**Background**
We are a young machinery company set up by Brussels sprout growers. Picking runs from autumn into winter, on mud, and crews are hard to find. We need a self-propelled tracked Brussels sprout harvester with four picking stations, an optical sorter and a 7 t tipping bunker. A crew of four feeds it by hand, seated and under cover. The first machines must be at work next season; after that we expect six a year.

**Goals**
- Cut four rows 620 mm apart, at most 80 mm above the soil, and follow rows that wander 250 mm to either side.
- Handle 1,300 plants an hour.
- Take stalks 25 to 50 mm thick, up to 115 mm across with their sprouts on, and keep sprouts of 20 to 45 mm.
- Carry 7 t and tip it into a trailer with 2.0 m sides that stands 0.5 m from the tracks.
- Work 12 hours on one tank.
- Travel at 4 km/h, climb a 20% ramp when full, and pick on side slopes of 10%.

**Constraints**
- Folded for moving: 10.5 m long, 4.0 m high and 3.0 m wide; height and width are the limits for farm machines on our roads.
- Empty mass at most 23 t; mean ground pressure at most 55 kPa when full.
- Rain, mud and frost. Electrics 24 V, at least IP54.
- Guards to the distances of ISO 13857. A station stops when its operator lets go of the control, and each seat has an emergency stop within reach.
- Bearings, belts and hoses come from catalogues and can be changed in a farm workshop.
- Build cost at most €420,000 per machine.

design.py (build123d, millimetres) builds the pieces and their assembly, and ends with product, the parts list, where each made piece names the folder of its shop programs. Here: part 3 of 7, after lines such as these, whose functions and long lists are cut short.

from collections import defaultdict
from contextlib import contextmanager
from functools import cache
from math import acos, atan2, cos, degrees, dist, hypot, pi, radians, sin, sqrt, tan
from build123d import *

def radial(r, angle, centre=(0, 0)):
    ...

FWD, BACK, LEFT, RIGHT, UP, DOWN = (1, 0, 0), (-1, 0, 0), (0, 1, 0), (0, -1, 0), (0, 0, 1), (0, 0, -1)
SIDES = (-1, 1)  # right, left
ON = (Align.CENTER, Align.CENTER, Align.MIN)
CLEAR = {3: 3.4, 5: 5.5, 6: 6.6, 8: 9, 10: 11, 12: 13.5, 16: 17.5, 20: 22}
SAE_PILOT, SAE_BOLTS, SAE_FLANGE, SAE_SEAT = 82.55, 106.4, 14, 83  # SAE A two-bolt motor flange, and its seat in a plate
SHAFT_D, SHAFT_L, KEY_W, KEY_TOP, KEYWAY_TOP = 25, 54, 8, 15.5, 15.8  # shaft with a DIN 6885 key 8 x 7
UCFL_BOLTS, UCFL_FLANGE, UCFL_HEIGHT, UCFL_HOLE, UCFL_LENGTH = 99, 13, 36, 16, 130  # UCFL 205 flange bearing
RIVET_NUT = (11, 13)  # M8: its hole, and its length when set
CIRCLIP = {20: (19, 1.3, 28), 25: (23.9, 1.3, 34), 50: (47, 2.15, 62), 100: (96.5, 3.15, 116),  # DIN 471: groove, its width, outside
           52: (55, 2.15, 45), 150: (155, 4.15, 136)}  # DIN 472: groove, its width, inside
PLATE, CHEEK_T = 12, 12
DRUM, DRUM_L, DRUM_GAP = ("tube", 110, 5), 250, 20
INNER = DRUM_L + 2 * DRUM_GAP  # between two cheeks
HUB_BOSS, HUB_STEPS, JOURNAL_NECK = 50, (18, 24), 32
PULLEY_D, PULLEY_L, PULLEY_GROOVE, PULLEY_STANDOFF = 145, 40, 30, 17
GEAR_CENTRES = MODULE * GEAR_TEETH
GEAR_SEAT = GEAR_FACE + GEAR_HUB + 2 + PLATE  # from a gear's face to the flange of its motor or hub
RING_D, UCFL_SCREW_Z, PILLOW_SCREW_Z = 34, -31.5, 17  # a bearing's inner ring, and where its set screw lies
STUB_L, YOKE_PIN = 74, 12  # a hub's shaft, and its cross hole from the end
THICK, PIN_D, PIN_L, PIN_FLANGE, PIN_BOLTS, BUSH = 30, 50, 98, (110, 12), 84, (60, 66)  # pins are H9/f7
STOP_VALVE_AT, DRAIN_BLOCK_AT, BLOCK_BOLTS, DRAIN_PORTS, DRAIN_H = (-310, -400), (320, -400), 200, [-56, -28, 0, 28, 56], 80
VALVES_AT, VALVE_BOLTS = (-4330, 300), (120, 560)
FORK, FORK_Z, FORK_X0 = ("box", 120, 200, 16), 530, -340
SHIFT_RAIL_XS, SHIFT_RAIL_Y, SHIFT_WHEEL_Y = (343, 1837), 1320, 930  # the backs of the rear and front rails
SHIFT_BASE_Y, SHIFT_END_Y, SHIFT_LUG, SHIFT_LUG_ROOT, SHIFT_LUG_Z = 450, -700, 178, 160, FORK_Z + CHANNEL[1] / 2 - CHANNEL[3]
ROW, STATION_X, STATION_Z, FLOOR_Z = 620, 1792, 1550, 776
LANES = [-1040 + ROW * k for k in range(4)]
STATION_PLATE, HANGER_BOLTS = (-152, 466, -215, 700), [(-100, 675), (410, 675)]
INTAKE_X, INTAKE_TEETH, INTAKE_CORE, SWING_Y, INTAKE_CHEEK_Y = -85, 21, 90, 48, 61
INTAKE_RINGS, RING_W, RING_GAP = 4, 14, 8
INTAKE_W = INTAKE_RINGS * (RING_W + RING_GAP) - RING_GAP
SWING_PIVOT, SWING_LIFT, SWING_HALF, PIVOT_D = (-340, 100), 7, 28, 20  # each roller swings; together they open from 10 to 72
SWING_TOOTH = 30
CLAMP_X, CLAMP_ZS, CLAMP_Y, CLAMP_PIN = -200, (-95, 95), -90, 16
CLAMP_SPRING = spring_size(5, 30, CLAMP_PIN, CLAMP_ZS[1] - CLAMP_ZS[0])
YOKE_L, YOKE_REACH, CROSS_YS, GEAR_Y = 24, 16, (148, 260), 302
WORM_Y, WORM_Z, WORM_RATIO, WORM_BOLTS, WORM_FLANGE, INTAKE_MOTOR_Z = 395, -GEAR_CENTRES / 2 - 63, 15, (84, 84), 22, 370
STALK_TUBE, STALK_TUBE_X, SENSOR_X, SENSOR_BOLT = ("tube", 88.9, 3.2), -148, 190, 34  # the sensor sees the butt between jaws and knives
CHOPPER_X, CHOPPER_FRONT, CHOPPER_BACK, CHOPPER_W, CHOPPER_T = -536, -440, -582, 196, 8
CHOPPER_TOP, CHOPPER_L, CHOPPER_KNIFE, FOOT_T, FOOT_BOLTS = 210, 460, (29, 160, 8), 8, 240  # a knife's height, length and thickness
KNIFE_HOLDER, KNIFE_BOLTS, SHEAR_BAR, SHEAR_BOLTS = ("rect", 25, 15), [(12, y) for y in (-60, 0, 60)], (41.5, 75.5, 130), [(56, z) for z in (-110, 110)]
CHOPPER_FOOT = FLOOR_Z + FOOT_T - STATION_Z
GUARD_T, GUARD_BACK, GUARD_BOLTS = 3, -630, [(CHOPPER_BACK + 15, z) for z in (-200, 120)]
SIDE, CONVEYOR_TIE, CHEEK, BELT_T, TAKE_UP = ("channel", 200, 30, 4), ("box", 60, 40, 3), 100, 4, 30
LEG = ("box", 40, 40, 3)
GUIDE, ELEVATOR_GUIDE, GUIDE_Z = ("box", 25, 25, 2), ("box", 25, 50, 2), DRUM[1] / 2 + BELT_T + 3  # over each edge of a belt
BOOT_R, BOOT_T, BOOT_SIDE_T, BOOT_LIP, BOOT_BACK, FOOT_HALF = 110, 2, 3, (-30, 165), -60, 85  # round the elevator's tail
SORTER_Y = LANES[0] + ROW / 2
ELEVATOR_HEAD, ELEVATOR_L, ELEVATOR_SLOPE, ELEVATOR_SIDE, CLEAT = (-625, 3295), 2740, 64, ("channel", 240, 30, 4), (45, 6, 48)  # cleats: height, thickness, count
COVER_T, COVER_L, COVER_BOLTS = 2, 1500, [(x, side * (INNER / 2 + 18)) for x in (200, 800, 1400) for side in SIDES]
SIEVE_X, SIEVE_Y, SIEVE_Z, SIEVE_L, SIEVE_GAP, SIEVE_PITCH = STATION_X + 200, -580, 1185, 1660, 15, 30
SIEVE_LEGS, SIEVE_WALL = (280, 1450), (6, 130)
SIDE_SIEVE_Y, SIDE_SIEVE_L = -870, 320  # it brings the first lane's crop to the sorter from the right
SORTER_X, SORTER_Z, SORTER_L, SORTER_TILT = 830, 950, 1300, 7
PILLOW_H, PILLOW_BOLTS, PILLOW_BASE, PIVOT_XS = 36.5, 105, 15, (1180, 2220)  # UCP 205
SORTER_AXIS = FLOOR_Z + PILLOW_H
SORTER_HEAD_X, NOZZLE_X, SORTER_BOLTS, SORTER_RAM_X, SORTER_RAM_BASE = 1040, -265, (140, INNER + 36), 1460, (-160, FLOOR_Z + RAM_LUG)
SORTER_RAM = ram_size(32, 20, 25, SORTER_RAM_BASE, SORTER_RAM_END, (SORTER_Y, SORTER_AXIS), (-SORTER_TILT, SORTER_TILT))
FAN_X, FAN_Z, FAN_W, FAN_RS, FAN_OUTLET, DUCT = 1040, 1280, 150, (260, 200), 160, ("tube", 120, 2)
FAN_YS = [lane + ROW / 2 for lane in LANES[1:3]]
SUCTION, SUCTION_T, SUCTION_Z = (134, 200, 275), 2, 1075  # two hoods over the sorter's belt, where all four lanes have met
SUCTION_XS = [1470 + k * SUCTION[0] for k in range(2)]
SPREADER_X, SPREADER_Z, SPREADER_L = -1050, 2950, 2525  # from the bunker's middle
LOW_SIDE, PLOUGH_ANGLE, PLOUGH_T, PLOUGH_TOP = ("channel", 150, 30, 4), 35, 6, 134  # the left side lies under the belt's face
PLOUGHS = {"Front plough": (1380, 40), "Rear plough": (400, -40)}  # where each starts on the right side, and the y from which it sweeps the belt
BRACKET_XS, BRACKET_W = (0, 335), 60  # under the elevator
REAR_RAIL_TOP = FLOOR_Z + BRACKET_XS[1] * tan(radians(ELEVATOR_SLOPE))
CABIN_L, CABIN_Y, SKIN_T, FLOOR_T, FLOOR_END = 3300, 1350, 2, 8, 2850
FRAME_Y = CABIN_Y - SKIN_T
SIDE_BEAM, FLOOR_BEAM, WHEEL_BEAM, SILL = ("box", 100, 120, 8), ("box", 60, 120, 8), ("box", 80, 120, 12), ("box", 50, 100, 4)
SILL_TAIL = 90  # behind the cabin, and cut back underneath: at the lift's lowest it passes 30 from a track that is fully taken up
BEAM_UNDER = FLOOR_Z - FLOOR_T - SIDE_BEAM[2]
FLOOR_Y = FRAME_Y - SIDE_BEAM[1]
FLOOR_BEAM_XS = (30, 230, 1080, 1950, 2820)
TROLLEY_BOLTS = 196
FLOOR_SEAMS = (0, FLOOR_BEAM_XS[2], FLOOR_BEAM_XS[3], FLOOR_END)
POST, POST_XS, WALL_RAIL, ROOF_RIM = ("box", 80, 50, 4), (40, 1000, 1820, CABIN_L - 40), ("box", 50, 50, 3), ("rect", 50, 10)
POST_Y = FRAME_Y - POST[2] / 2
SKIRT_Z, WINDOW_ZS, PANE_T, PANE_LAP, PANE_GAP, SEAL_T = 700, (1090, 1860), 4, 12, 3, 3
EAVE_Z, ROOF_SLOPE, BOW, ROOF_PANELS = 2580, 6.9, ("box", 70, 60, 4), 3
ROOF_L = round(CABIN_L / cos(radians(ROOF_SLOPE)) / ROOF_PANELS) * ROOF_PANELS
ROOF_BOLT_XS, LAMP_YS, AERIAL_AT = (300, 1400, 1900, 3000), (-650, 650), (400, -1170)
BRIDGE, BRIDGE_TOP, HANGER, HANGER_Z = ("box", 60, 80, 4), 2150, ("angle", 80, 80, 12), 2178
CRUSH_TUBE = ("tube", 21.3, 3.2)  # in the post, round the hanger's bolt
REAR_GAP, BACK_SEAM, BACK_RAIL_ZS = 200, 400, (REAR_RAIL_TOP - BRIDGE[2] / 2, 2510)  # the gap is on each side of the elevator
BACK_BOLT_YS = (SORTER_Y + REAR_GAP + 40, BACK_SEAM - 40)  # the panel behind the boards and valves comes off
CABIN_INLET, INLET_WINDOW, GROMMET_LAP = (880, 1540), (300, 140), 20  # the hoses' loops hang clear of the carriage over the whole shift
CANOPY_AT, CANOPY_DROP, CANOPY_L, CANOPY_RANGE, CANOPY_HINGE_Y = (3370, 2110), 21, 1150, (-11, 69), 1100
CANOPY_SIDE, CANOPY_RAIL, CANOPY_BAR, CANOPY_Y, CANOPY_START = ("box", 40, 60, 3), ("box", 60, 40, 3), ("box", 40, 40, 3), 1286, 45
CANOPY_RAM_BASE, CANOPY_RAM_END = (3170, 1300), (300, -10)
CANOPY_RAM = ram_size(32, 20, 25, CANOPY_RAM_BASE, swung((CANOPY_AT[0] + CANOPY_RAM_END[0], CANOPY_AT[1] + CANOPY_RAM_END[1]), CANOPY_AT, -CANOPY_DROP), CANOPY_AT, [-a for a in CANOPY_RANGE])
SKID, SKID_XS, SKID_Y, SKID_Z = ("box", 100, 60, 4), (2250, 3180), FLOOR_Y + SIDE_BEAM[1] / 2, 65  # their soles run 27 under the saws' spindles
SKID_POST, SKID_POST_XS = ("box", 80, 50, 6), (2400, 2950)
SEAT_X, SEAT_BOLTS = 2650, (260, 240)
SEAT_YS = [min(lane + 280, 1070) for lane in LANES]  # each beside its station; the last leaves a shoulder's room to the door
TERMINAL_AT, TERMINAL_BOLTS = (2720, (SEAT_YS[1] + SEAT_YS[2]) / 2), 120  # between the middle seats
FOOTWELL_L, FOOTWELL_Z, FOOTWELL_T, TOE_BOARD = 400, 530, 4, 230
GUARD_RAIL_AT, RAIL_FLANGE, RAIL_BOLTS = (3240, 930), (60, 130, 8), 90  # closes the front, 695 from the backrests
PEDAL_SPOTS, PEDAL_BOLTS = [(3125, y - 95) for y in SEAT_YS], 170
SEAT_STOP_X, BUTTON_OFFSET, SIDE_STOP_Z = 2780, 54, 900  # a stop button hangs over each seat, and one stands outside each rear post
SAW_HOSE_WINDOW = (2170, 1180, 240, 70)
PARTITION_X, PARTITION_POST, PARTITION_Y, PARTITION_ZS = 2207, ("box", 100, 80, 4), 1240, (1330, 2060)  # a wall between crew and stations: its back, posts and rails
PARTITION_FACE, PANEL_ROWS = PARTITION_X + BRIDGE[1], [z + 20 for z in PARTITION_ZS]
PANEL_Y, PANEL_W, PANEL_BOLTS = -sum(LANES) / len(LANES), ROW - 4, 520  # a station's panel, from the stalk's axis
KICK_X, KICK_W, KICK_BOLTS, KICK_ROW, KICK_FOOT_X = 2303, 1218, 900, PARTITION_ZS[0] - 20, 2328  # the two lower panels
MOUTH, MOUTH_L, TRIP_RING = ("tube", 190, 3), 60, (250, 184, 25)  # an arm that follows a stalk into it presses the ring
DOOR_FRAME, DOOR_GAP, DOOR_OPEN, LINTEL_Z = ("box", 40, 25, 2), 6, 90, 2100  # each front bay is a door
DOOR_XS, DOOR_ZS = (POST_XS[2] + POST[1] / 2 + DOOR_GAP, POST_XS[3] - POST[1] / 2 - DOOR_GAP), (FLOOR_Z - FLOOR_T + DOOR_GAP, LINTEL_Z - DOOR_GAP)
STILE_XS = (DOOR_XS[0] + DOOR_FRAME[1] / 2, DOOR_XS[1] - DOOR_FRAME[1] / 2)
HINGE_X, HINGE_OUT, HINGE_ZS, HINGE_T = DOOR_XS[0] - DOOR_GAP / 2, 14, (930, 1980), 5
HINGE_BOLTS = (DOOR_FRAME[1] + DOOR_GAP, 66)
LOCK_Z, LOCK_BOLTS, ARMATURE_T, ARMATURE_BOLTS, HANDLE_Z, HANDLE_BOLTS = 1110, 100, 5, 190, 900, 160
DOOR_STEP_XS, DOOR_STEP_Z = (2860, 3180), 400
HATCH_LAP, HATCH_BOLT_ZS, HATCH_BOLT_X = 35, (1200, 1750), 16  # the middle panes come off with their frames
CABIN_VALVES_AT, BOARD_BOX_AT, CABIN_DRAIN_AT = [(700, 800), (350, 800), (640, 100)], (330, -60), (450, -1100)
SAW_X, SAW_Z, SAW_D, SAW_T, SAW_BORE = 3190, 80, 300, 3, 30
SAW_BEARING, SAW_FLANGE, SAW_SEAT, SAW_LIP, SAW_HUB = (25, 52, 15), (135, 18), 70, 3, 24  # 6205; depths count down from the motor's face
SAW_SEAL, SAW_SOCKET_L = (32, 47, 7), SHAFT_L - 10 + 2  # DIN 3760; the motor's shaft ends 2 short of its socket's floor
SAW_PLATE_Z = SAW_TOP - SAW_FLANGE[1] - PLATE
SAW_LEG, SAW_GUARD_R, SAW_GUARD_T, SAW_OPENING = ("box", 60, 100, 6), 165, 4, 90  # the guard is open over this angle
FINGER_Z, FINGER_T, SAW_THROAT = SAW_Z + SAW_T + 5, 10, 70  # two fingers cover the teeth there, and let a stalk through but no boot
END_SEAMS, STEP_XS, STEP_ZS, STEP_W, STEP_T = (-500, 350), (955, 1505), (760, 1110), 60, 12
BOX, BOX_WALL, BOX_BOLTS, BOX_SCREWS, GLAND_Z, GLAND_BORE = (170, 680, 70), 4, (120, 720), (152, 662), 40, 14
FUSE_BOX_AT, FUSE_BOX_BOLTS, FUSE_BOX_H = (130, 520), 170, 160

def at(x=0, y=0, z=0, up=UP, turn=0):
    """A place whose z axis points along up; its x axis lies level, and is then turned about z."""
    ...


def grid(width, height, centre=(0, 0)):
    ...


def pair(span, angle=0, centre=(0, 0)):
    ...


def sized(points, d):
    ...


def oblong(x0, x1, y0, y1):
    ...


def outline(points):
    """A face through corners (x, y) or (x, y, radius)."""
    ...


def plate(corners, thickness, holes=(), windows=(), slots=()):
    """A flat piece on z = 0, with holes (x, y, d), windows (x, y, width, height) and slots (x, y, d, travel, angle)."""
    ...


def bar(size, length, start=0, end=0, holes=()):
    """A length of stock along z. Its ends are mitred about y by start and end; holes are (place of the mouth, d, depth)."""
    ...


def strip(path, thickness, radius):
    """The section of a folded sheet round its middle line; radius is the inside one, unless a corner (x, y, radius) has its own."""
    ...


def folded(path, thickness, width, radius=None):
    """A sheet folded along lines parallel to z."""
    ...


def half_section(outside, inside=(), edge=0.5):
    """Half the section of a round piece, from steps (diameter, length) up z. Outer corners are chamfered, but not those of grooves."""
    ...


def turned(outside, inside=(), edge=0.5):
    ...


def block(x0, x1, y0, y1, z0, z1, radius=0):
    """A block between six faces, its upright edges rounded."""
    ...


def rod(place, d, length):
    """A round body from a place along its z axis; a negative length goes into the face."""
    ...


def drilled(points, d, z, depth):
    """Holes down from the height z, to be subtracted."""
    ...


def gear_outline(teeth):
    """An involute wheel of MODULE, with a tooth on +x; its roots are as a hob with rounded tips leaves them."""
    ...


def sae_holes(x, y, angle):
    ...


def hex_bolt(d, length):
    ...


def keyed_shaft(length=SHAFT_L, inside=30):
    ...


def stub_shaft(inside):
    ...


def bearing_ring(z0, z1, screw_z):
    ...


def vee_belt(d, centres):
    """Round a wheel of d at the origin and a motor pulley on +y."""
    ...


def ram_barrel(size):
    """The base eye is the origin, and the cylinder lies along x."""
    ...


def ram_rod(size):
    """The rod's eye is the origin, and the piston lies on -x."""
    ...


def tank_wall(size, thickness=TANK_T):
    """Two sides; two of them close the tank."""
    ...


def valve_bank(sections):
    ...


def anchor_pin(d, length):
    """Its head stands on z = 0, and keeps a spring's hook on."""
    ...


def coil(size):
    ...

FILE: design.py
# ---- Stalk intake

def make_intake_roller():
    """Toothed rings on a shaft; the middle of the teeth is the origin, and the driven end is +z."""
    teeth, neck, end = gear_outline(INTAKE_TEETH), SWING_Y + CHEEK_T + 2, CROSS_YS[0] - YOKE_REACH
    idle = SWING_Y + CHEEK_T + UCFL_HEIGHT + 2
    steps = [(SHAFT_D, idle - neck), (JOURNAL_NECK, neck - INTAKE_W / 2), (INTAKE_CORE, INTAKE_W), (JOURNAL_NECK, neck - INTAKE_W / 2), (SHAFT_D, end - neck)]
    with BuildPart() as piece:
        revolve(Pos(0, 0, -idle) * half_section(steps, edge=0), Axis.Z)
        for k in range(INTAKE_RINGS):
            extrude(Plane.XY.offset(k * (RING_W + RING_GAP) - INTAKE_W / 2) * teeth, amount=RING_W, dir=UP)
        add(rod(at(-20, 0, end - YOKE_PIN, FWD), 8, 40), mode=Mode.SUBTRACT)
    return piece.part


def swing_arm(finger):
    """The pivot is the origin, and the stalk lies on -y. The finger of each arm meets that of the other, so that both open alike."""
    roller = (INTAKE_X - SWING_PIVOT[0], GEAR_CENTRES / 2 - SWING_PIVOT[1])
    corners = [*finger, (120, -SWING_HALF, 30), (190, roller[1] - 36, 30), (roller[0] + 65, roller[1] - 36, 15), (roller[0] + 65, SWING_HALF - 12, 30), (170, SWING_HALF), (-32, SWING_HALF, 25)]
    holes = [(0, 0, 30.4), *sized(pair(UCFL_BOLTS, 0, roller), 12), (CLAMP_X - SWING_PIVOT[0], CLAMP_ZS[1] - SWING_PIVOT[1], CLAMP_PIN)]
    return plate(corners, CHEEK_T, holes, slots=[(roller[0], roller[1] - 30, JOURNAL_NECK + 4, 60, 90)])


def make_swing_arm():
    with BuildPart() as piece:
        add(swing_arm([(-32, -SWING_HALF), (-9, -70, 20), (-9, -SWING_PIVOT[1]), (9, -SWING_PIVOT[1]), (9, -70, 20), (32, -SWING_HALF, 10)]))
        add(rod(at(0, -SWING_PIVOT[1]), SWING_TOOTH, CHEEK_T))
    return piece.part


def make_lower_swing_arm():
    half, tip, root = SWING_TOOTH / 2 + 0.15, -SWING_PIVOT[1] - 12, 20 - SWING_PIVOT[1]
    return swing_arm([(-32, tip, 5), (-half, tip, 2), (-half, root, 5), (half, root, 5), (half, tip, 2), (32, tip, 5), (32, -SWING_HALF, 10)])


def make_swing_tube():
    """Reamed after welding."""
    return turned([(30, CHEEK_T + 0.5), (40, 2 * SWING_Y), (30, CHEEK_T + 0.5)], [(PIVOT_D, 2 * (SWING_Y + CHEEK_T) + 1)])


def make_swing_pin():
    groove, width, _ = CIRCLIP[PIVOT_D]
    return turned([(30, 6), (PIVOT_D - 0.06, 2 * (INTAKE_CHEEK_Y + CHEEK_T) + 0.5), (groove, width), (PIVOT_D - 0.06, 4)])


def make_clamp_anchor():
    return anchor_pin(CLAMP_PIN, 60)


def make_clamp_spring():
    return coil(CLAMP_SPRING)


def fork(reach):
    """The ears of a universal joint, on x; the cross is the origin, and their base lies at z = reach."""
    with BuildPart(mode=Mode.PRIVATE) as piece:
        for x in (-19, 11):
            add([block(x, x + 8, -8, 8, min(0, reach), max(0, reach)), rod(at(x, 0, 0, FWD), 16, 8)])
        add(rod(at(z=reach), 42, 6 if reach > 0 else -6))
        add(rod(at(-20, 0, 0, FWD), 8.1, 40), mode=Mode.SUBTRACT)
    return piece.part


def make_shaft_yoke():
    with BuildPart() as piece:
        add([fork(-YOKE_REACH), rod(at(z=-YOKE_REACH), 42, -YOKE_L)])
        add([rod(at(z=-YOKE_REACH), SHAFT_D, -YOKE_L), rod(at(-25, 0, -YOKE_REACH - YOKE_PIN, FWD), 8, 50)], mode=Mode.SUBTRACT)
    return piece.part


def make_shaft_cross():
    with BuildPart() as piece:
        Box(14, 14, 14)
        add([rod(at(-19, 0, 0, FWD), 8, 38), rod(at(0, -19, 0, LEFT), 8, 38)])
    return piece.part


def make_shaft_sleeve():
    with BuildPart() as piece:
        add([fork(YOKE_REACH), block(-15, 15, -15, 15, YOKE_REACH + 6, 84)])
        add(block(-10.05, 10.05, -10.05, 10.05, YOKE_REACH + 6, 84), mode=Mode.SUBTRACT)
    return piece.part


def make_shaft_bar():
    with BuildPart() as piece:
        add([fork(YOKE_REACH), block(-10, 10, -10, 10, YOKE_REACH + 6, CROSS_YS[1] - CROSS_YS[0] - YOKE_REACH - 6)])
    return piece.part


def make_spring_pin():
    return turned([(8, 40)], [(5, 40)])


def make_worm_gearbox():
    """The worm's axis is z, and the flange is z = 0; the output lies 63 above it and points to -x."""
    output = at(GEAR_Y + GEAR_SEAT - WORM_Y, -GEAR_CENTRES / 2 - WORM_Z, INTAKE_X + PLATE, BACK)
    with BuildPart() as piece:
        add(block(-57, 57, -57, 57, -WORM_FLANGE, 0, 10))
        add(rod(at(), 84, -150))
        add(block(-50, 50, 0, 135, -145, -PLATE, 8))
        add(rod(output * Pos(0, 0, PLATE), 120, -114))
        add([block(-56, 56, y, y + 5, -135, -30) for y in (-22, -10, 2)])  # cooling ribs
        add([rod(at(), SHAFT_D + 0.1, -125), rod(at(z=-45), 44, -56), rod(output * Pos(0, 0, -90), SHAFT_D + 0.1, 110), rod(output * Pos(0, 0, -32), 89, -26)], mode=Mode.SUBTRACT)
        add(drilled(grid(*WORM_BOLTS), 12, 0, WORM_FLANGE), mode=Mode.SUBTRACT)
    return piece.part


def make_worm_gearbox_input():
    with BuildPart() as piece:
        add([keyed_shaft(inside=125), rod(at(z=-47), 40, -52)])
    return piece.part


def make_worm_gearbox_output():
    with BuildPart() as piece:
        add([stub_shaft(90), rod(at(z=-33), 85, -24)])
    return piece.part


def make_intake_belt():
    return vee_belt(PULLEY_D, INTAKE_MOTOR_Z - WORM_Z)


# ---- Chopper

def make_chopper_housing():
    """From the foot up; x and y are the station's."""
    front, half = CHOPPER_FRONT - CHOPPER_T / 2, (CHOPPER_W - CHOPPER_T) / 2
    with BuildPart() as piece:
        add(folded([(CHOPPER_BACK, -half), (front, -half), (front, half), (CHOPPER_BACK, half)], CHOPPER_T, CHOPPER_TOP - CHOPPER_FOOT))
        add(rod(at(CHOPPER_FRONT, 0, -CHOPPER_FOOT, FWD), STALK_TUBE[1] + 0.3, -CHOPPER_T), mode=Mode.SUBTRACT)
        add([rod(at(CHOPPER_FRONT, y, z - CHOPPER_FOOT, FWD), 8, -CHOPPER_T) for y, z in SHEAR_BOLTS], mode=Mode.SUBTRACT)
        add([rod(at(x, -CHOPPER_W, z - CHOPPER_FOOT, LEFT), 8, 2 * CHOPPER_W) for x, z in GUARD_BOLTS], mode=Mode.SUBTRACT)
    return piece.part


def make_chopper_guard():
    half = (CHOPPER_W + GUARD_T) / 2
    with BuildPart() as piece:
        add(folded([(CHOPPER_BACK + 35, -half), (GUARD_BACK, -half), (GUARD_BACK, half), (CHOPPER_BACK + 35, half)], GUARD_T, CHOPPER_TOP - CHOPPER_FOOT - 16))
        add([rod(at(x, -CHOPPER_W, z - CHOPPER_FOOT - 8, LEFT), CLEAR[8], 2 * CHOPPER_W) for x, z in GUARD_BOLTS], mode=Mode.SUBTRACT)
    return piece.part


def make_chopper_lid():
    return plate([(x, y, 10) for x, y in grid(210, 210)[:2] + grid(210, 210)[:1:-1]], CHEEK_T, sae_holes(0, 0, 0))


def make_chopper_bridge():
    half = CHOPPER_W / 2 - CHOPPER_T
    return plate(oblong(-35, 45, -half, half), CHEEK_T, sized(pair(UCFL_BOLTS, 90), 12), slots=[(-30, 0, JOURNAL_NECK + 4, 60, 0)])


def make_chopper_foot():
    return plate([(x, y, 10) for x, y in oblong(-140, 140, -105, 105)], FOOT_T, sized(pair(FOOT_BOLTS), CLEAR[8]), [(0, 0, 160, 164)])


def make_chopper_tube():
    return bar(DRUM, CHOPPER_L)


def make_chopper_knife():
    """Stands on the tube along y; the edge is at +x, and z = 0 leads."""
    height, length, thickness = CHOPPER_KNIFE
    with BuildPart() as piece:
        with BuildSketch(Plane.XZ):
            Polygon((0, 0), (height, 0), (height - thickness, thickness), (0, thickness), align=None)
        extrude(amount=length / 2, both=True)
        with Locations(KNIFE_BOLTS):
            Hole(CLEAR[8] / 2)
    return piece.part


def make_knife_holder():
    _, height, thickness = KNIFE_HOLDER
    return bar(KNIFE_HOLDER, CHOPPER_KNIFE[1], holes=[(at(x - height / 2, thickness / 2, CHOPPER_KNIFE[1] / 2 + y, LEFT), 8, thickness) for x, y in KNIFE_BOLTS])


def make_shear_bar():
    """Beside the stalk tube's mouth; its slots set it 1 from the knives."""
    y0, y1, half = SHEAR_BAR
    return plate(oblong(y0, y1, -half, half), PLATE, slots=[(y, z, CLEAR[8], 4, 0) for y, z in SHEAR_BOLTS])


# ---- Conveyors, sorter and fans

def cheek(holes=(), slots=(), half=CHEEK):
    return plate([(-CHEEK, -half, 50), (CHEEK, -half), (CHEEK, half), (-CHEEK, half, 50)], CHEEK_T, holes, slots=slots)


def make_motor_cheek():
    return cheek(sae_holes(0, 0, 90))


def make_bearing_cheek():
    return cheek(sized(pair(UCFL_BOLTS, 90), 12), [(-CHEEK / 2, 0, JOURNAL_NECK + 4, CHEEK, 0)])


def make_tail_cheek():
    return cheek(slots=[(0, 0, CLEAR[12], TAKE_UP, 0)])


def make_foot_cheek():
    return cheek(slots=[(0, 0, CLEAR[12], TAKE_UP, 0)], half=FOOT_HALF)


def boot_corners(out):
    """The tail roller's axis is the origin."""
    r = BOOT_R + out
    return [(BOOT_LIP[0], BOOT_LIP[1] + out), (0, r), (r + 2, r, 100 + 2 * out), (r + 2, -r, 100 + 2 * out), (BOOT_BACK, -r)]


def make_elevator_boot():
    return folded(boot_corners(0), BOOT_T, INNER + 2 * CHEEK_T)


def make_boot_side():
    corners = boot_corners(2 * BOOT_T)
    return plate([*corners, (BOOT_BACK, corners[0][1])], BOOT_SIDE_T, [(0, 0, CLEAR[12])])


def make_elevator_guide():
    return bar(ELEVATOR_GUIDE, ELEVATOR_L - 5)


def make_sieve_guide():
    return bar(GUIDE, SIEVE_L - 5)


def make_sorter_guide():
    return bar(GUIDE, SORTER_L - 5)


def make_belt_kerb():
    return bar(GUIDE, INNER - 2 * GUIDE[1])


def make_conveyor_tie():
    return bar(CONVEYOR_TIE, INNER)


def flange_holes(size, stations):
    """For rivet nuts, in both flanges of a channel side, so that it serves left and right."""
    return [(at(side * size[1] / 2, 18, z, (side, 0, 0)), RIVET_NUT[0], size[3]) for z in stations for side in SIDES]


def make_elevator_side():
    return bar(ELEVATOR_SIDE, ELEVATOR_L - 2 * CHEEK, holes=flange_holes(ELEVATOR_SIDE, [x - CHEEK for x, y in COVER_BOLTS if y > 0]))


def make_sorter_side():
    return bar(SIDE, SORTER_L - 2 * CHEEK, holes=flange_holes(SIDE, [x - SORTER_X - CHEEK for x, _ in pair(SORTER_BOLTS[0], 0, (SORTER_HEAD_X, 0))]))


def sieve_wall(length):
    thickness, top = SIEVE_WALL
    return plate(oblong(CHEEK, length - CHEEK, -CHEEK, top), thickness)


def make_sieve_wall():
    return sieve_wall(SIEVE_L)


def make_side_sieve_wall():
    return sieve_wall(SIDE_SIEVE_L)


def make_side_sieve_guide():
    return bar(GUIDE, SIDE_SIEVE_L - 5)


def make_side_sieve_belt():
    return belt(SIDE_SIEVE_L, gaps=True)


def make_spreader_side():
    return bar(SIDE, SPREADER_L - 2 * CHEEK)


def make_spreader_low_side():
    return bar(LOW_SIDE, SPREADER_L - 2 * CHEEK)


def plough(name):
    """Stands on the right side, bridges the crop that goes on, and turns a third of the stream off the belt's left edge."""
    run = lambda y: round((y + INNER / 2 + SIDE[2]) / sin(radians(PLOUGH_ANGLE)))
    foot, nose, end, sole = run(-INNER / 2), run(PLOUGHS[name][1]), run(DRUM_L / 2 + 15), DRUM[1] / 2 + BELT_T + 2
    return plate([(0, CHEEK), (foot, CHEEK), (foot + 12, CHEEK + 12), (nose, CHEEK + 12, 8), (nose, sole, 8), (end, sole, 8), (end, PLOUGH_TOP, 8), (0, PLOUGH_TOP, 8)], PLOUGH_T)


def make_front_plough():
    return plough("Front plough")


def make_rear_plough():
    return plough("Rear plough")


def belt(length, cleats=0, gaps=False):
    """A belt about z, laced round a drum at the origin and one on +x."""
    r = DRUM[1] / 2
    with BuildPart() as piece:
        with BuildSketch():
            with Locations((length / 2, 0)):
                SlotCenterToCenter(length, 2 * (r + BELT_T))
                SlotCenterToCenter(length, 2 * r, mode=Mode.SUBTRACT)
        extrude(amount=DRUM_L / 2, both=True)
        if cleats:
            with Locations((length / 2, 0)), GridLocations(length / (cleats / 2), 2 * r + BELT_T + CLEAT[0], cleats // 2, 2):
                Box(CLEAT[1], CLEAT[0] + BELT_T, INNER - 2 * ELEVATOR_GUIDE[1] - 4)
        if gaps:
            with Locations((length / 2, 0)), GridLocations(SIEVE_PITCH, 1, int(length / SIEVE_PITCH) - 1, 1):
                Box(SIEVE_GAP, 4 * r, DRUM_L - 60, mode=Mode.SUBTRACT)
    return piece.part


def make_elevator_belt():
    return belt(ELEVATOR_L, CLEAT[2])

def make_sieve_belt():
    return belt(SIEVE_L, gaps=True)


def make_sorter_belt():
    return belt(SORTER_L)


def make_spreader_belt():
    return belt(SPREADER_L)


def make_elevator_cover():
    """Runs up the carrying side and turns level over the head drum."""
    top, half = ELEVATOR_SIDE[1] / 2 + COVER_T / 2, INNER / 2 + ELEVATOR_SIDE[2]
    knee = (-top * tan(radians(ELEVATOR_SLOPE / 2)), top)
    with BuildPart() as piece:
        extrude(Plane.XZ * strip([(COVER_L, top), knee, radial(205, 180 + ELEVATOR_SLOPE, knee)], COVER_T, 30), amount=half, both=True)
        add(drilled(COVER_BOLTS, CLEAR[8], top + 5, 10), mode=Mode.SUBTRACT)
    return piece.part


def under_elevator(x):
    return ELEVATOR_HEAD[1] - ELEVATOR_SIDE[1] / 2 / cos(radians(ELEVATOR_SLOPE)) - (x - ELEVATOR_HEAD[0]) * tan(radians(ELEVATOR_SLOPE))


def make_elevator_bracket():
    return plate([(0, 0), (BRACKET_W, 0), *[(x, under_elevator(x) - REAR_RAIL_TOP) for x in (BRACKET_W, 8)], (0, under_elevator(8) - REAR_RAIL_TOP)], PLATE)


def make_sieve_leg():
    return bar(LEG, SIEVE_Z - CHEEK - FLOOR_Z)


def suction_duct(k):
    return bar(DUCT, SUCTION_XS[k] - FAN_X, end=45)


def make_suction_duct():
    return suction_duct(0)


def make_long_suction_duct():
    return suction_duct(1)


def cross_duct(k):
    return bar(DUCT, FAN_YS[k] - SORTER_Y - SUCTION[1] / 2, start=-45)


def make_cross_duct():
    return cross_duct(0)


def make_long_cross_duct():
    return cross_duct(1)


def make_duct_leg():
    return bar(LEG, FAN_Z - DUCT[1] / 2 - FLOOR_Z)


def make_suction_wall():
    return tank_wall(SUCTION, SUCTION_T)


def make_suction_port_wall():
    with BuildPart() as piece:
        add(make_suction_wall())
        add(rod(at(0, -SUCTION[1] / 2, FAN_Z - SUCTION_Z, LEFT), DUCT[1] - 8, SUCTION_T), mode=Mode.SUBTRACT)
    return piece.part


def make_suction_lid():
    return plate([(x, y, 5) for x, y in oblong(-SUCTION[0] / 2, SUCTION[0] / 2, -SUCTION[1] / 2, SUCTION[1] / 2)], SUCTION_T)


def make_sorter_yoke():
    half, top = INNER / 2 + SIDE[2], SORTER_Z - CHEEK - SORTER_AXIS
    return plate([(-35, -28, 15), (35, -28, 15), (half, top - 12), (half, top), (-half, top), (-half, top - 12)], PLATE, [(0, 0, SHAFT_D)])


def make_sorter_pivot():
    return turned([(SHAFT_D - 0.5, PLATE), (JOURNAL_NECK, 8), (SHAFT_D, 38)])


def make_pillow_block():
    """The shaft is z, and the foot lies on -y."""
    with BuildPart() as piece:
        add(block(-70, 70, -PILLOW_H, PILLOW_BASE - PILLOW_H, -19, 19))
        Cylinder(34, 26)
        Hole(RING_D / 2 + 0.05)
        add([rod(at(x, -PILLOW_H, 0, LEFT), CLEAR[12], PILLOW_BASE) for x, _ in pair(PILLOW_BOLTS)], mode=Mode.SUBTRACT)
    return piece.part


def make_pillow_block_ring():
    return bearing_ring(-17, PILLOW_SCREW_Z + 4, PILLOW_SCREW_Z)


def make_optical_sorter():
    """Stands astride the belt; the nozzle bar hangs behind the drum."""
    half = INNER / 2
    with BuildPart() as piece:
        add(block(-130, 100, -half - 5, half + 5, 140, 520, 20))
        for side in SIDES:
            add([block(-90, 90, *sorted((side * half, side * (half + 30))), 0, 8), block(-50, 50, *sorted((side * (half - 3), side * (half + 5))), 0, 150)])
            add(block(NOZZLE_X, -120, *sorted((side * (half - 20), side * half)), 150, 180))
        add(block(NOZZLE_X - 20, NOZZLE_X + 20, -half, half, 70, 180))
        add([rod(at(NOZZLE_X, y, 70), 8, -12) for y in range(-110, 111, 20)])
        add(block(-80, 50, -110, 110, 140, 150), mode=Mode.SUBTRACT)  # camera window
        add(drilled(grid(*SORTER_BOLTS), CLEAR[8], 8, 8), mode=Mode.SUBTRACT)
    return piece.part


def make_sorter_cylinder():
    return ram_barrel(SORTER_RAM)


def make_sorter_rod():
    return ram_rod(SORTER_RAM)


def fan_foot(r):
    """The middle of a fan's outlet across the machine, and its two bolts."""
    middle = r - FAN_OUTLET / 2
    return middle, pair(FAN_OUTLET + 50, 0, (middle, -FAN_W / 2))


def fan_casing(r):
    """The inlet is the origin, and the motor stands on -z; the outlet points to -y."""
    drop, (middle, bolts) = FLOOR_Z - FAN_Z, fan_foot(r)
    with BuildPart() as piece:
        add([rod(at(), 2 * r, -FAN_W), block(r - FAN_OUTLET, r - 0.5, drop, 0, -FAN_W, 0), block(middle - 125, middle + 125, drop, drop + 8, -FAN_W, 0)])
        add([rod(at(z=-FAN_W), 130, -14), block(-45, 45, -40, 40, -FAN_W - 130, -FAN_W, 20)])
        add([rod(at(z=-3), 2 * r - 6, 6 - FAN_W), block(r - FAN_OUTLET + 3, r - 3.5, drop, 0, 3 - FAN_W, -3), rod(at(), DUCT[1] - 10, -4), rod(at(z=3 - FAN_W), SHAFT_D + 0.1, -60)], mode=Mode.SUBTRACT)
        add([rod(at(x, drop, z, LEFT), CLEAR[8], 8) for x, z in bolts], mode=Mode.SUBTRACT)
    return piece.part


def fan_impeller(r):
    with BuildPart() as piece:
        add([rod(at(z=12 - FAN_W), 2 * r - 70, 4), rod(at(z=12 - FAN_W), 60, 50), rod(at(z=12 - FAN_W), SHAFT_D, -65)])
        add([Rot(0, 0, 60 * k) * block(25, r - 38, -2, 2, 14 - FAN_W, -15) for k in range(6)])
    return piece.part


def make_large_leaf_fan():
    return fan_casing(FAN_RS[0])


def make_large_impeller():
    return fan_impeller(FAN_RS[0])


def make_small_leaf_fan():
    return fan_casing(FAN_RS[1])


def make_small_impeller():
    return fan_impeller(FAN_RS[1])


# ---- Cabin floor

def make_side_beam():
    return bar(SIDE_BEAM, CABIN_L)


def make_floor_beam():
    return bar(FLOOR_BEAM, 2 * FLOOR_Y)


def make_rear_floor_beam():
    return bar(FLOOR_BEAM, 2 * FLOOR_Y, holes=[(at(-FLOOR_BEAM[1] / 2, FLOOR_BEAM[2] / 2 - 35, FLOOR_Y - y, BACK), 8, FLOOR_BEAM[3]) for y in BACK_BOLT_YS])


def make_wheel_beam():
    spots = [y for middle, _ in pair(2 * SHIFT_WHEEL_Y) for y, _ in pair(TROLLEY_BOLTS, 0, (middle, 0))]
    return bar(WHEEL_BEAM, 2 * FLOOR_Y, holes=[(at(0, -WHEEL_BEAM[2] / 2, FLOOR_Y + y, RIGHT), 12, WHEEL_BEAM[3]) for y in spots])


def make_sill():
    return bar(SILL, CABIN_L + SILL_TAIL, start=-45)


def make_door_step():
    (x0, x1), top = DOOR_STEP_XS, SKIRT_Z - SILL[1]
    return folded([(x0, top), (x0, DOOR_STEP_Z), (x1, DOOR_STEP_Z), (x1, top)], STEP_T, STEP_W, 22)


def make_wheel_hanger():
    top = BEAM_UNDER - PLATE - FORK_Z + 1
    return plate([(-70, top), (-70, -70, 40), (70, -70, 40), (70, top)], THICK, [(0, 0, 50)])


def make_hanger_flange():
    return plate([(x, y, 10) for x, y in oblong(-WHEEL_BEAM[1] / 2, WHEEL_BEAM[1] / 2, -120, 120)], PLATE, sized(pair(TROLLEY_BOLTS, 90), CLEAR[12]))


def make_shift_hanger():
    half, foot = SHIFT_LUG_ROOT / 2 + 10, SHIFT_LUG_Z - THICK - 12 - BEAM_UNDER
    return plate([(-half, 0), (-half, foot, 10), (half, foot, 10), (half, 0)], THICK)


def floor(k, holes, windows=()):
    return plate(oblong(FLOOR_SEAMS[k], FLOOR_SEAMS[k + 1], 8 - FLOOR_Y, FLOOR_Y - 8), FLOOR_T, holes, windows)


def make_rear_floor():
    fans = [(FAN_X - FAN_W / 2, y + fan_foot(r)[0], FAN_W - 8, FAN_OUTLET - 8) for r, y in zip(FAN_RS, FAN_YS)]
    bolts = [(FAN_X + x, y + dy) for r, y in zip(FAN_RS, FAN_YS) for dy, x in fan_foot(r)[1]] + grid(*BOX_BOLTS, BOARD_BOX_AT)
    units = [p for spot in CABIN_VALVES_AT for p in grid(*VALVE_BOLTS, spot)] + pair(FUSE_BOX_BOLTS, 90, FUSE_BOX_AT) + pair(BLOCK_BOLTS, 0, CABIN_DRAIN_AT)
    return floor(0, [*sized(bolts, 8), *sized(units, CLEAR[12])], [(640, SORTER_Y, 480, INNER + 100), *fans])


def make_middle_floor():
    feet = [(STATION_X + CHOPPER_X, lane) for lane in LANES]
    holes = sized([p for foot in feet for p in pair(FOOT_BOLTS, 0, foot)], 8) + sized(pair(PILLOW_BOLTS, 90, (PIVOT_XS[0] + 20, SORTER_Y)), CLEAR[12])
    return floor(1, holes, [(*foot, 160, 164) for foot in feet])


def make_front_floor():
    bolts = [p for y in SEAT_YS for p in grid(*SEAT_BOLTS, (SEAT_X, y))] + pair(TERMINAL_BOLTS, 0, TERMINAL_AT) + [(KICK_FOOT_X, y) for y in kick_bolt_ys()]
    slots = [(SIEVE_X + 73, SIEVE_Y + SIEVE_L / 2, 120, 1400), (SIEVE_X + 53, SIDE_SIEVE_Y - SIDE_SIEVE_L / 2, 120, 280)]  # they let sievings out
    return floor(2, sized(bolts, 8) + sized(pair(PILLOW_BOLTS, 90, (PIVOT_XS[1] - 20, SORTER_Y)), CLEAR[12]), [*slots, SAW_HOSE_WINDOW])


def make_skid():
    return bar(SKID, SKID_XS[1] - SKID_XS[0], start=30, end=-45)


def make_skid_post():
    return bar(SKID_POST, BEAM_UNDER - SKID_Z - SKID[1] / 2)


# ---- Cabin walls and roof

def eave(x, under=0):
    """The height of the eave, or of a line that far under it."""
    return EAVE_Z - x * tan(radians(ROOF_SLOPE)) - under / cos(radians(ROOF_SLOPE))


def post(k, holes=()):
    return bar(POST, eave(POST_XS[k], ROOF_RIM[2]) - FLOOR_Z + FLOOR_T, end=-ROOF_SLOPE, holes=holes)


def post_holes(x, zs):
    """For rivet nuts, in both faces, so that the post serves left and right."""
    return [(at(x, POST[2] / 2, z - FLOOR_Z + FLOOR_T, LEFT), RIVET_NUT[0], POST[2]) for z in zs]


def hinge_bolt_zs():
    return [z + side * HINGE_BOLTS[1] / 2 for z in HINGE_ZS for side in SIDES]


def make_rear_post():
    return post(0, post_holes(0, [SIDE_STOP_Z]))


def make_middle_post():
    return post(1, post_holes(HATCH_BOLT_X, HATCH_BOLT_ZS))


def make_station_post():
    hanger = (at(POST[1] / 2, 0, HANGER_Z + HANGER[1] / 2 - FLOOR_Z + FLOOR_T, FWD), CRUSH_TUBE[1] + 0.2, POST[1])
    return post(2, [hanger, *post_holes(-HATCH_BOLT_X, HATCH_BOLT_ZS), *post_holes(HINGE_X - HINGE_BOLTS[0] / 2 - POST_XS[2], hinge_bolt_zs())])


def make_crush_tube():
    return bar(CRUSH_TUBE, POST[1])


def make_front_post():
    return post(3)


def bay(k):
    """The clear span between two posts."""
    return POST_XS[k] + POST[1] / 2, POST_XS[k + 1] - POST[1] / 2


def wall_rail(k):
    return bar(WALL_RAIL, bay(k)[1] - bay(k)[0])


def make_rear_wall_rail():
    return wall_rail(0)


def make_middle_wall_rail():
    return wall_rail(1)


def make_front_wall_rail():
    """The door's lintel."""
    return wall_rail(2)


def make_eave_rail():
    return bar(ROOF_RIM, ROOF_L - 10, holes=[(at(0, ROOF_RIM[2] / 2, x - 2, LEFT), CLEAR[8], ROOF_RIM[2]) for x in ROOF_BOLT_XS])


def make_roof_rim():
    return bar(ROOF_RIM, ROOF_L, holes=[(at(0, ROOF_RIM[2] / 2, x, LEFT), 8, ROOF_RIM[2]) for x in ROOF_BOLT_XS])


def seam(k):
    return (0, *POST_XS[1:3], CABIN_L)[k]


def lower_panel(k, holes=()):
    return plate(oblong(seam(k) + 2 * (k > 0), seam(k + 1) - 2, SKIRT_Z, WINDOW_ZS[0]), SKIN_T, holes)


def door_panel(z0, z1, holes=()):
    """Laps the front post."""
    hinges = [(STILE_XS[0], z) for z in hinge_bolt_zs() if z0 < z < z1]
    return plate(oblong(DOOR_XS[0], CABIN_L, z0, z1), SKIN_T, sized([*hinges, *holes], CLEAR[8]))


def make_rear_lower_panel():
    return lower_panel(0, [(POST_XS[0], SIDE_STOP_Z, CLEAR[8])])


def make_middle_lower_panel():
    return lower_panel(1)


def make_front_lower_panel():
    return door_panel(SKIRT_Z + 4, WINDOW_ZS[0], pair(HANDLE_BOLTS, 90, (STILE_XS[1], HANDLE_Z)))


def make_door_top_panel():
    return door_panel(WINDOW_ZS[1], LINTEL_Z)


def upper_panel(x0, x1, foot):
    return plate([(x0, foot), (x1, foot), (x1, eave(x1)), (x0, eave(x0))], SKIN_T)


def make_rear_upper_panel():
    return upper_panel(0, seam(2), WINDOW_ZS[1])


def make_front_upper_panel():
    return upper_panel(seam(2), CABIN_L, LINTEL_Z + 4)


def window(k):
    xs = DOOR_XS if k == 2 else (bay(k)[0] - PANE_LAP, bay(k)[1] + PANE_LAP)
    return *xs, WINDOW_ZS[0] + PANE_GAP, WINDOW_ZS[1] - PANE_GAP


def pane(*edges):
    return plate([(x, y, 10) for x, y in oblong(*edges)], PANE_T)


def seal(x0, x1, y0, y1):
    """A rubber frame under a pane, which takes up its growth in the sun"""
    opening = ((x0 + x1) / 2, (y0 + y1) / 2, x1 - x0 - 2 * PANE_LAP, y1 - y0 - 2 * PANE_LAP)
    return plate([(x, y, 10) for x, y in oblong(x0, x1, y0, y1)], SEAL_T, windows=[opening])


def make_rear_window():
    return pane(*window(0))


def make_middle_window():
    return pane(*window(1))


def make_front_window():
    return pane(*window(2))


def make_rear_seal():
    return seal(*window(0))


def make_middle_seal():
    return seal(*window(1))


def hatch_bolts():
    return [(x, z) for x in (POST_XS[1] + HATCH_BOLT_X, POST_XS[2] - HATCH_BOLT_X) for z in HATCH_BOLT_ZS]


def make_hatch_frame():
    """Carries a middle pane, and opens the way to choppers, sorter and ducts."""
    (x0, x1), (_, _, z0, z1) = bay(1), window(1)
    opening = ((x0 + x1) / 2, (z0 + z1) / 2, x1 - x0, z1 - z0 - 2 * PANE_LAP)
    return plate([(x, y, 10) for x, y in oblong(x0 - HATCH_LAP, x1 + HATCH_LAP, z0, z1)], SKIN_T, sized(hatch_bolts(), CLEAR[8]), [opening])


def make_front_seal():
    return seal(*window(2))


def stile(outside, inside=()):
    """With holes for rivet nuts at these heights; its outside is +y."""
    mouths = [at(0, side * DOOR_FRAME[2] / 2, z - DOOR_ZS[0], (0, side, 0)) for side, zs in ((1, outside), (-1, inside)) for z in zs]
    return bar(DOOR_FRAME, DOOR_ZS[1] - DOOR_ZS[0], holes=[(mouth, RIVET_NUT[0], DOOR_FRAME[3]) for mouth in mouths])


def make_hinge_stile():
    return stile(hinge_bolt_zs())


def make_lock_stile():
    return stile([z for _, z in pair(HANDLE_BOLTS, 90, (0, HANDLE_Z))], [z for _, z in pair(ARMATURE_BOLTS, 90, (0, LOCK_Z))])


def make_door_rail():
    return bar(DOOR_FRAME, DOOR_XS[1] - DOOR_XS[0] - 2 * DOOR_FRAME[1])


def hinge_leaf(side, face):
    """Behind (-1) or ahead of (1) the pin, which is z; it lies on y = face."""
    with BuildPart(mode=Mode.PRIVATE) as piece:
        add(block(*sorted((side * 11, side * 38)), face, face + HINGE_T, -50, 50))
        add([rod(at(side * HINGE_BOLTS[0] / 2, face, z, LEFT), CLEAR[8], HINGE_T) for z, _ in pair(HINGE_BOLTS[1])], mode=Mode.SUBTRACT)
    return piece.part


def make_door_hinge():
    with BuildPart() as piece:
        add([hinge_leaf(-1, -HINGE_OUT), rod(at(z=-50), 10, 100)])
        for z0, z1 in ((-50, -15), (15, 50)):
            add([rod(at(z=z0), 20, z1 - z0), block(-12, -2, -HINGE_OUT, -4, z0, z1)])
    return piece.part


def make_door_hinge_leaf():
    """Its nose meets the fixed leaf when the door is open."""
    face = SKIN_T - HINGE_OUT
    with BuildPart() as piece:
        add([hinge_leaf(1, face), rod(at(z=-15), 20, 29.9), block(3, 12, face, -4, -15, 14.9), block(HINGE_T - HINGE_OUT, -2, 0, 26, -15, 14.9)])
        Hole(5.05)
    return piece.part


def make_door_lock():
    """Its back is z = 0."""
    with BuildPart() as piece:
        add(block(-15, 15, -75, 75, 0, POST[2] - DOOR_FRAME[2] - ARMATURE_T, 4))
        add(drilled(pair(LOCK_BOLTS, 90), 8, 12, 12), mode=Mode.SUBTRACT)
    return piece.part


def make_lock_armature():
    return plate([(x, y, 5) for x, y in oblong(-15, 15, -110, 110)], ARMATURE_T, sized(pair(ARMATURE_BOLTS, 90), CLEAR[8]))


def make_door_handle():
    with BuildPart() as piece:
        add([block(-12, 12, -95, 95, 0, HINGE_T, 8), rod(at(0, -62, 42, LEFT), 18, 124), *[rod(at(0, y, 0), 14, 42) for y, _ in pair(106)]])
        add(drilled(pair(HANDLE_BOLTS, 90), CLEAR[8], HINGE_T, HINGE_T), mode=Mode.SUBTRACT)
    return piece.part


def make_cross_rail():
    return bar(BRIDGE, 2 * (FRAME_Y - POST[2]))


def make_back_rail():
    half = FRAME_Y - POST[2]
    return bar(BRIDGE, 2 * half, holes=[(at(-BRIDGE[1] / 2, 0, half - y, BACK), RIVET_NUT[0], BRIDGE[3]) for y in BACK_BOLT_YS])


def back_panel(y0, y1, top=EAVE_Z, holes=(), windows=()):
    return plate(oblong(y0, y1, SKIRT_Z, top), SKIN_T, holes, windows)


def back_bolts():
    return [(y, z) for y in BACK_BOLT_YS for z in (FLOOR_Z - FLOOR_T - 35, *BACK_RAIL_ZS)]


def make_right_back_panel():
    return back_panel(-CABIN_Y, SORTER_Y - REAR_GAP)


def make_elevator_back_panel():
    return back_panel(SORTER_Y - REAR_GAP, SORTER_Y + REAR_GAP, round(under_elevator(0)) - 10)


def make_middle_back_panel():
    return back_panel(SORTER_Y + REAR_GAP + 2, BACK_SEAM - 2, holes=sized(back_bolts(), CLEAR[8]))


def make_left_back_panel():
    return back_panel(BACK_SEAM, CABIN_Y, windows=[(*CABIN_INLET, *INLET_WINDOW)])


def make_hose_grommet():
    x, y = (size / 2 + GROMMET_LAP for size in INLET_WINDOW)
    return plate([(*corner, 20) for corner in oblong(-x, x, -y, y)], SEAL_T, windows=[(0, 0, *[size - 2 * GROMMET_LAP for size in INLET_WINDOW])])


def make_hanger():
    span = 2 * FRAME_Y - 6
    mouths = [(at(0, z + STATION_Z - HANGER_Z, span / 2 + lane + y, BACK), 12) for lane in LANES for y, z in HANGER_BOLTS]
    mouths += [(at(0, HANGER[1] / 2, span / 2 + side * POST_Y, BACK), CLEAR[12]) for side in SIDES]
    return bar(HANGER, span, holes=[(mouth, d, HANGER[3]) for mouth, d in mouths])


def make_hanger_bolt():
    return hex_bolt(12, 110)


def roof_bow(holes=()):
    """x is its height; the ends are mitred under the roof's facets."""
    return bar(BOW, 2 * FRAME_Y - BOW[1], start=45, end=-45, holes=holes)


def make_roof_bow():
    return roof_bow()


def make_lamp_bow():
    return roof_bow([(at(0, BOW[2] / 2, FRAME_Y - BOW[1] / 2 + y, LEFT), RIVET_NUT[0], BOW[3]) for y in LAMP_YS])


def make_roof_panel():
    """From the ridge line to the eave on +x; its z runs along the cabin."""
    top = ROOF_RIM[2] + BOW[1] + SKIN_T / 2
    knee = FRAME_Y - BOW[1] + SKIN_T / 2 * tan(radians(22.5)) + 1
    return folded([(0, top), (knee, top), (knee + top - 4, 4)], SKIN_T, ROOF_L / ROOF_PANELS, 3)


def make_work_lamp():
    """Its bracket lies on z = 0, and the lamp stands up along y."""
    with BuildPart() as piece:
        add([block(-20, 20, -16, 70, 0, 8, 4), block(-75, 75, 55, 165, -70, 25, 18)])
        add(block(-65, 65, 65, 155, 22, 25, 12), mode=Mode.SUBTRACT)
        Hole(CLEAR[8] / 2)
    return piece.part


def make_aerial():
    with BuildPart() as piece:
        Cylinder(100, 60, align=ON)
        fillet(piece.edges().sort_by(Axis.Z)[-1], 45)
    return piece.part


# ---- Canopy

def make_canopy_side():
    return bar(CANOPY_SIDE, CANOPY_L - CANOPY_START, holes=[(at(CANOPY_SIDE[1] / 2, 0, CANOPY_RAM_END[0] - CANOPY_START, FWD), 25, CANOPY_SIDE[3])])


def make_canopy_rail():
    return bar(CANOPY_RAIL, 2 * CANOPY_Y)


def make_canopy_bar():
    return bar(CANOPY_BAR, CANOPY_L - CANOPY_START - 2 * CANOPY_RAIL[1])


def make_canopy_eye():
    return plate([(-24, -24, 18), (CANOPY_START, -17), (CANOPY_START, 17), (-24, 24, 18)], 20, [(0, 0, 25)])


def canopy_window():
    half = (CANOPY_Y - CANOPY_BAR[1] / 2) / 2 + PANE_LAP
    return CANOPY_START + CANOPY_RAIL[1] - PANE_LAP, CANOPY_L - CANOPY_RAIL[1] + PANE_LAP, -half, half


def make_canopy_pane():
    return pane(*canopy_window())


def make_canopy_seal():
    return seal(*canopy_window())


def make_canopy_ram_plate():
    """Inside a front post; it carries the door's lock and the guard rail as well."""
    (x, z), front, back, foot = CANOPY_RAM_BASE, CABIN_L - 15, STILE_XS[1] - 20, GUARD_RAIL_AT[1] - RAIL_FLANGE[1] / 2 - 10
    corners = [(front, foot, 10), (front, z + 80, 10), (x - 40, z + 80, 30), (x - 40, z - 60, 20), (back, z - 110, 20), (back, foot, 10)]
    return plate(corners, PLATE, [(x, z, 25), *sized(pair(LOCK_BOLTS, 90, (STILE_XS[1], LOCK_Z)), CLEAR[8]), *sized(pair(RAIL_BOLTS, 90, GUARD_RAIL_AT), 8)])


def make_canopy_cylinder():
    return ram_barrel(CANOPY_RAM)


def make_canopy_rod():
    return ram_rod(CANOPY_RAM)


# ---- Seats and controls

def make_seat():
    with BuildPart() as piece:
        add([block(-150, 150, -140, 140, 0, 8, 10), block(-95, 95, -85, 85, 0, 90, 20)])
        add([block(-190, 230, -165, 165, 90, 190, 50), Pos(-160, 0, 170) * Rot(0, -8, 0) * block(-45, 45, -165, 165, 0, 480, 35)])
        add(drilled(grid(*SEAT_BOLTS), CLEAR[8], 8, 8), mode=Mode.SUBTRACT)
    return piece.part


def make_footwell():
    """Folded along the cabin's width, which is its z."""
    x0, x1, sole, half = FLOOR_END + FOOTWELL_T / 2, FLOOR_END + FOOTWELL_L - FOOTWELL_T / 2, FOOTWELL_Z - FOOTWELL_T / 2, FLOOR_Y - FOOTWELL_T
    with BuildPart() as piece:
        add(folded([(x0, FLOOR_Z - FLOOR_T - 15), (x0, sole), (x1, sole), (x1, FOOTWELL_Z + TOE_BOARD)], FOOTWELL_T, 2 * half))
        add([rod(at(x, FOOTWELL_Z, half - y, RIGHT), RIVET_NUT[0], FOOTWELL_T) for spot in PEDAL_SPOTS for x, y in pair(PEDAL_BOLTS, 90, spot)], mode=Mode.SUBTRACT)
    return piece.part


def make_footwell_end():
    return plate([(x, y, 8) for x, y in oblong(FLOOR_END, FLOOR_END + FOOTWELL_L, FOOTWELL_Z - FOOTWELL_T, FLOOR_Z - FLOOR_T - 15)], FOOTWELL_T)


def make_guard_rail():
    return bar(LEG, 2 * (FRAME_Y - POST[2] - PLATE - RAIL_FLANGE[2]))


def make_rail_flange():
    width, height, thickness = RAIL_FLANGE
    return plate([(x, y, 8) for x, y in oblong(-width / 2, width / 2, -height / 2, height / 2)], thickness, sized(pair(RAIL_BOLTS, 90), CLEAR[8]))


def make_foot_switch():
    """The toe goes under its hood from -x."""
    with BuildPart() as piece:
        add([block(-110, 110, -70, 70, 0, 8, 10), block(-20, 20, -100, 100, 0, 8, 10), block(0, 110, -70, 70, 0, 125, 6)])
        add(block(-1, 105, -66, 66, 8, 121), mode=Mode.SUBTRACT)
        extrude(Plane.XZ * outline([(-100, 8), (95, 8), (95, 35), (-100, 14)]), amount=45, both=True)
        add(drilled(pair(PEDAL_BOLTS, 90), CLEAR[8], 8, 8), mode=Mode.SUBTRACT)
    return piece.part


def make_button_rail():
    half = FRAME_Y - POST[2]
    return bar(WALL_RAIL, 2 * half, holes=[(at(0, -WALL_RAIL[2] / 2, half - y - BUTTON_OFFSET, RIGHT), RIVET_NUT[0], WALL_RAIL[3]) for y in SEAT_YS])


def make_partition_post():
    return bar(PARTITION_POST, LINTEL_Z - FLOOR_Z + FLOOR_T)


def panel_bolt_ys(lanes=LANES):
    return [lane + PANEL_Y + side * PANEL_BOLTS / 2 for lane in lanes for side in SIDES]


def kick_bolt_ys():
    return [hand * (KICK_W / 2 + 2) + side * KICK_BOLTS / 2 for hand in SIDES for side in SIDES]


def partition_nuts(k):
    """The rivet nuts of the lower (0) or upper (1) rail, in y and z."""
    return [(y, PANEL_ROWS[k]) for y in panel_bolt_ys()] + [(y, KICK_ROW) for y in kick_bolt_ys() if k == 0]


def make_partition_rail():
    """Serves below and above; a station panel covers the holes that the upper one doesn't need."""
    mouths = [at(BRIDGE[1] / 2, z - PARTITION_ZS[0], PARTITION_Y - y, FWD) for y, z in partition_nuts(0)]
    return bar(BRIDGE, 2 * PARTITION_Y, holes=[(mouth, RIVET_NUT[0], BRIDGE[3]) for mouth in mouths])


def make_station_panel():
    """x is taken from the stalk's axis, and y from the ground."""
    corners = oblong(PANEL_Y - PANEL_W / 2, PANEL_Y + PANEL_W / 2, PARTITION_ZS[0] + 2, LINTEL_Z - 2)
    return plate([(x, y, 8) for x, y in corners], SKIN_T, [(0, STATION_Z, MOUTH[1] + 0.3), *[(y, z, CLEAR[8]) for y in panel_bolt_ys([0]) for z in PANEL_ROWS]])


def make_mouth_tube():
    return bar(MOUTH, MOUTH_L)


def make_trip_ring():
    outside, inside, height = TRIP_RING
    with BuildPart() as piece:
        add(turned([(outside, height)], [(inside, height)], 0))
        fillet(edges().group_by(Axis.Z)[-1], 12)
    return piece.part


def make_kick_panel():
    """Steps forward round the side sieve's motor; folded along the cabin's width, which is its z."""
    lap, foot = PARTITION_FACE + SKIN_T / 2, FLOOR_Z + SKIN_T / 2
    with BuildPart() as piece:
        add(folded([(lap, PARTITION_ZS[0] - 2), (lap, KICK_ROW - 25), (KICK_X, KICK_ROW - 60), (KICK_X, foot), (KICK_FOOT_X + 17, foot)], SKIN_T, KICK_W))
        for z, _ in pair(KICK_BOLTS, 0, (KICK_W / 2, 0)):
            add([rod(at(PARTITION_FACE, KICK_ROW, z, FWD), CLEAR[8], SKIN_T), rod(at(KICK_FOOT_X, FLOOR_Z, z, LEFT), CLEAR[8], SKIN_T)], mode=Mode.SUBTRACT)
    return piece.part


def make_terminal():
    with BuildPart() as piece:
        add([block(-80, 80, -40, 40, 0, 8, 10), rod(at(), 50, 330), Pos(0, 0, 330) * Rot(0, -35, 0) * block(-90, 90, -110, 110, -15, 35, 15)])
        add([rod(at(-70, -80, 300), 22, 110), Pos(-70, -80, 420) * Solid.make_sphere(22)])  # joystick
        add(drilled(pair(TERMINAL_BOLTS), CLEAR[8], 8, 8), mode=Mode.SUBTRACT)
    return piece.part


def make_station_valve_bank():
    return valve_bank(12)


# ---- Saws

def make_saw_leg():
    return bar(SAW_LEG, BEAM_UNDER - SAW_PLATE_Z - PLATE)


def make_saw_plate():
    r, tail = SAW_GUARD_R + 10, FLOOR_BEAM_XS[-1] - SAW_X - 45
    right = [(tail, -65, 10), (-r, -120), (-80, -r, 60), (r, -r, 20), (r, -125, 15), (80, -45, 30)]  # two horns cover the blade, and lead the stalk to it
    corners = right + [(x, -y, *radius) for x, y, *radius in right[::-1]]
    return plate(corners, PLATE, [(0, 0, 80.5), *sized(pair(SAE_BOLTS, 90), 12)])


def guard_sector():
    """What the guard's wall encloses."""
    with BuildSketch(mode=Mode.PRIVATE) as sketch:
        Circle(SAW_GUARD_R)
        add(outline([(0, 0), *[radial(2 * SAW_GUARD_R, side * SAW_OPENING / 2) for side in SIDES]]), mode=Mode.SUBTRACT)
    return sketch.sketch


def make_saw_guard():
    with BuildPart() as piece:
        with BuildSketch():
            add(guard_sector())
            Circle(SAW_GUARD_R - SAW_GUARD_T, mode=Mode.SUBTRACT)
        extrude(amount=SAW_PLATE_Z - SAW_Z + 20)
    return piece.part


def make_saw_finger():
    """On the left end of the guard's wall; turned over, it serves the right."""
    throat = SAW_THROAT / 2
    with BuildPart() as piece:
        with BuildSketch():
            add(outline([(30, 150), (30, 190, 10), (200, 170, 60), (280, 110, 12), (195, throat, 40), (115, throat, 10), (90, 100)]))
            add(guard_sector(), mode=Mode.SUBTRACT)
        extrude(amount=FINGER_T)
    return piece.part


def make_saw_gusset():
    return plate([(0, 0), (230, 0), (230, 15), (15, 250), (0, 250)], FINGER_T)


def make_saw_housing():
    """z runs down from the motor's face."""
    _, outside, width = SAW_BEARING
    (groove, groove_w, _), seat = CIRCLIP[outside], outside - 0.01  # K7
    length = SAW_SEAT + 2 * width + SAW_LIP + SAW_SEAL[2]
    with BuildPart() as piece:
        revolve(half_section([SAW_FLANGE, (80, length - SAW_FLANGE[1])], [(SAE_PILOT + 0.05, 8), (seat, SAW_SEAT - 8 - groove_w), (groove, groove_w), (seat, 2 * width), (44, SAW_LIP), SAW_SEAL[1:]]), Axis.Z)
        add(drilled(pair(SAE_BOLTS, 90), CLEAR[12], SAW_FLANGE[1], SAW_FLANGE[1]), mode=Mode.SUBTRACT)
    return piece.part
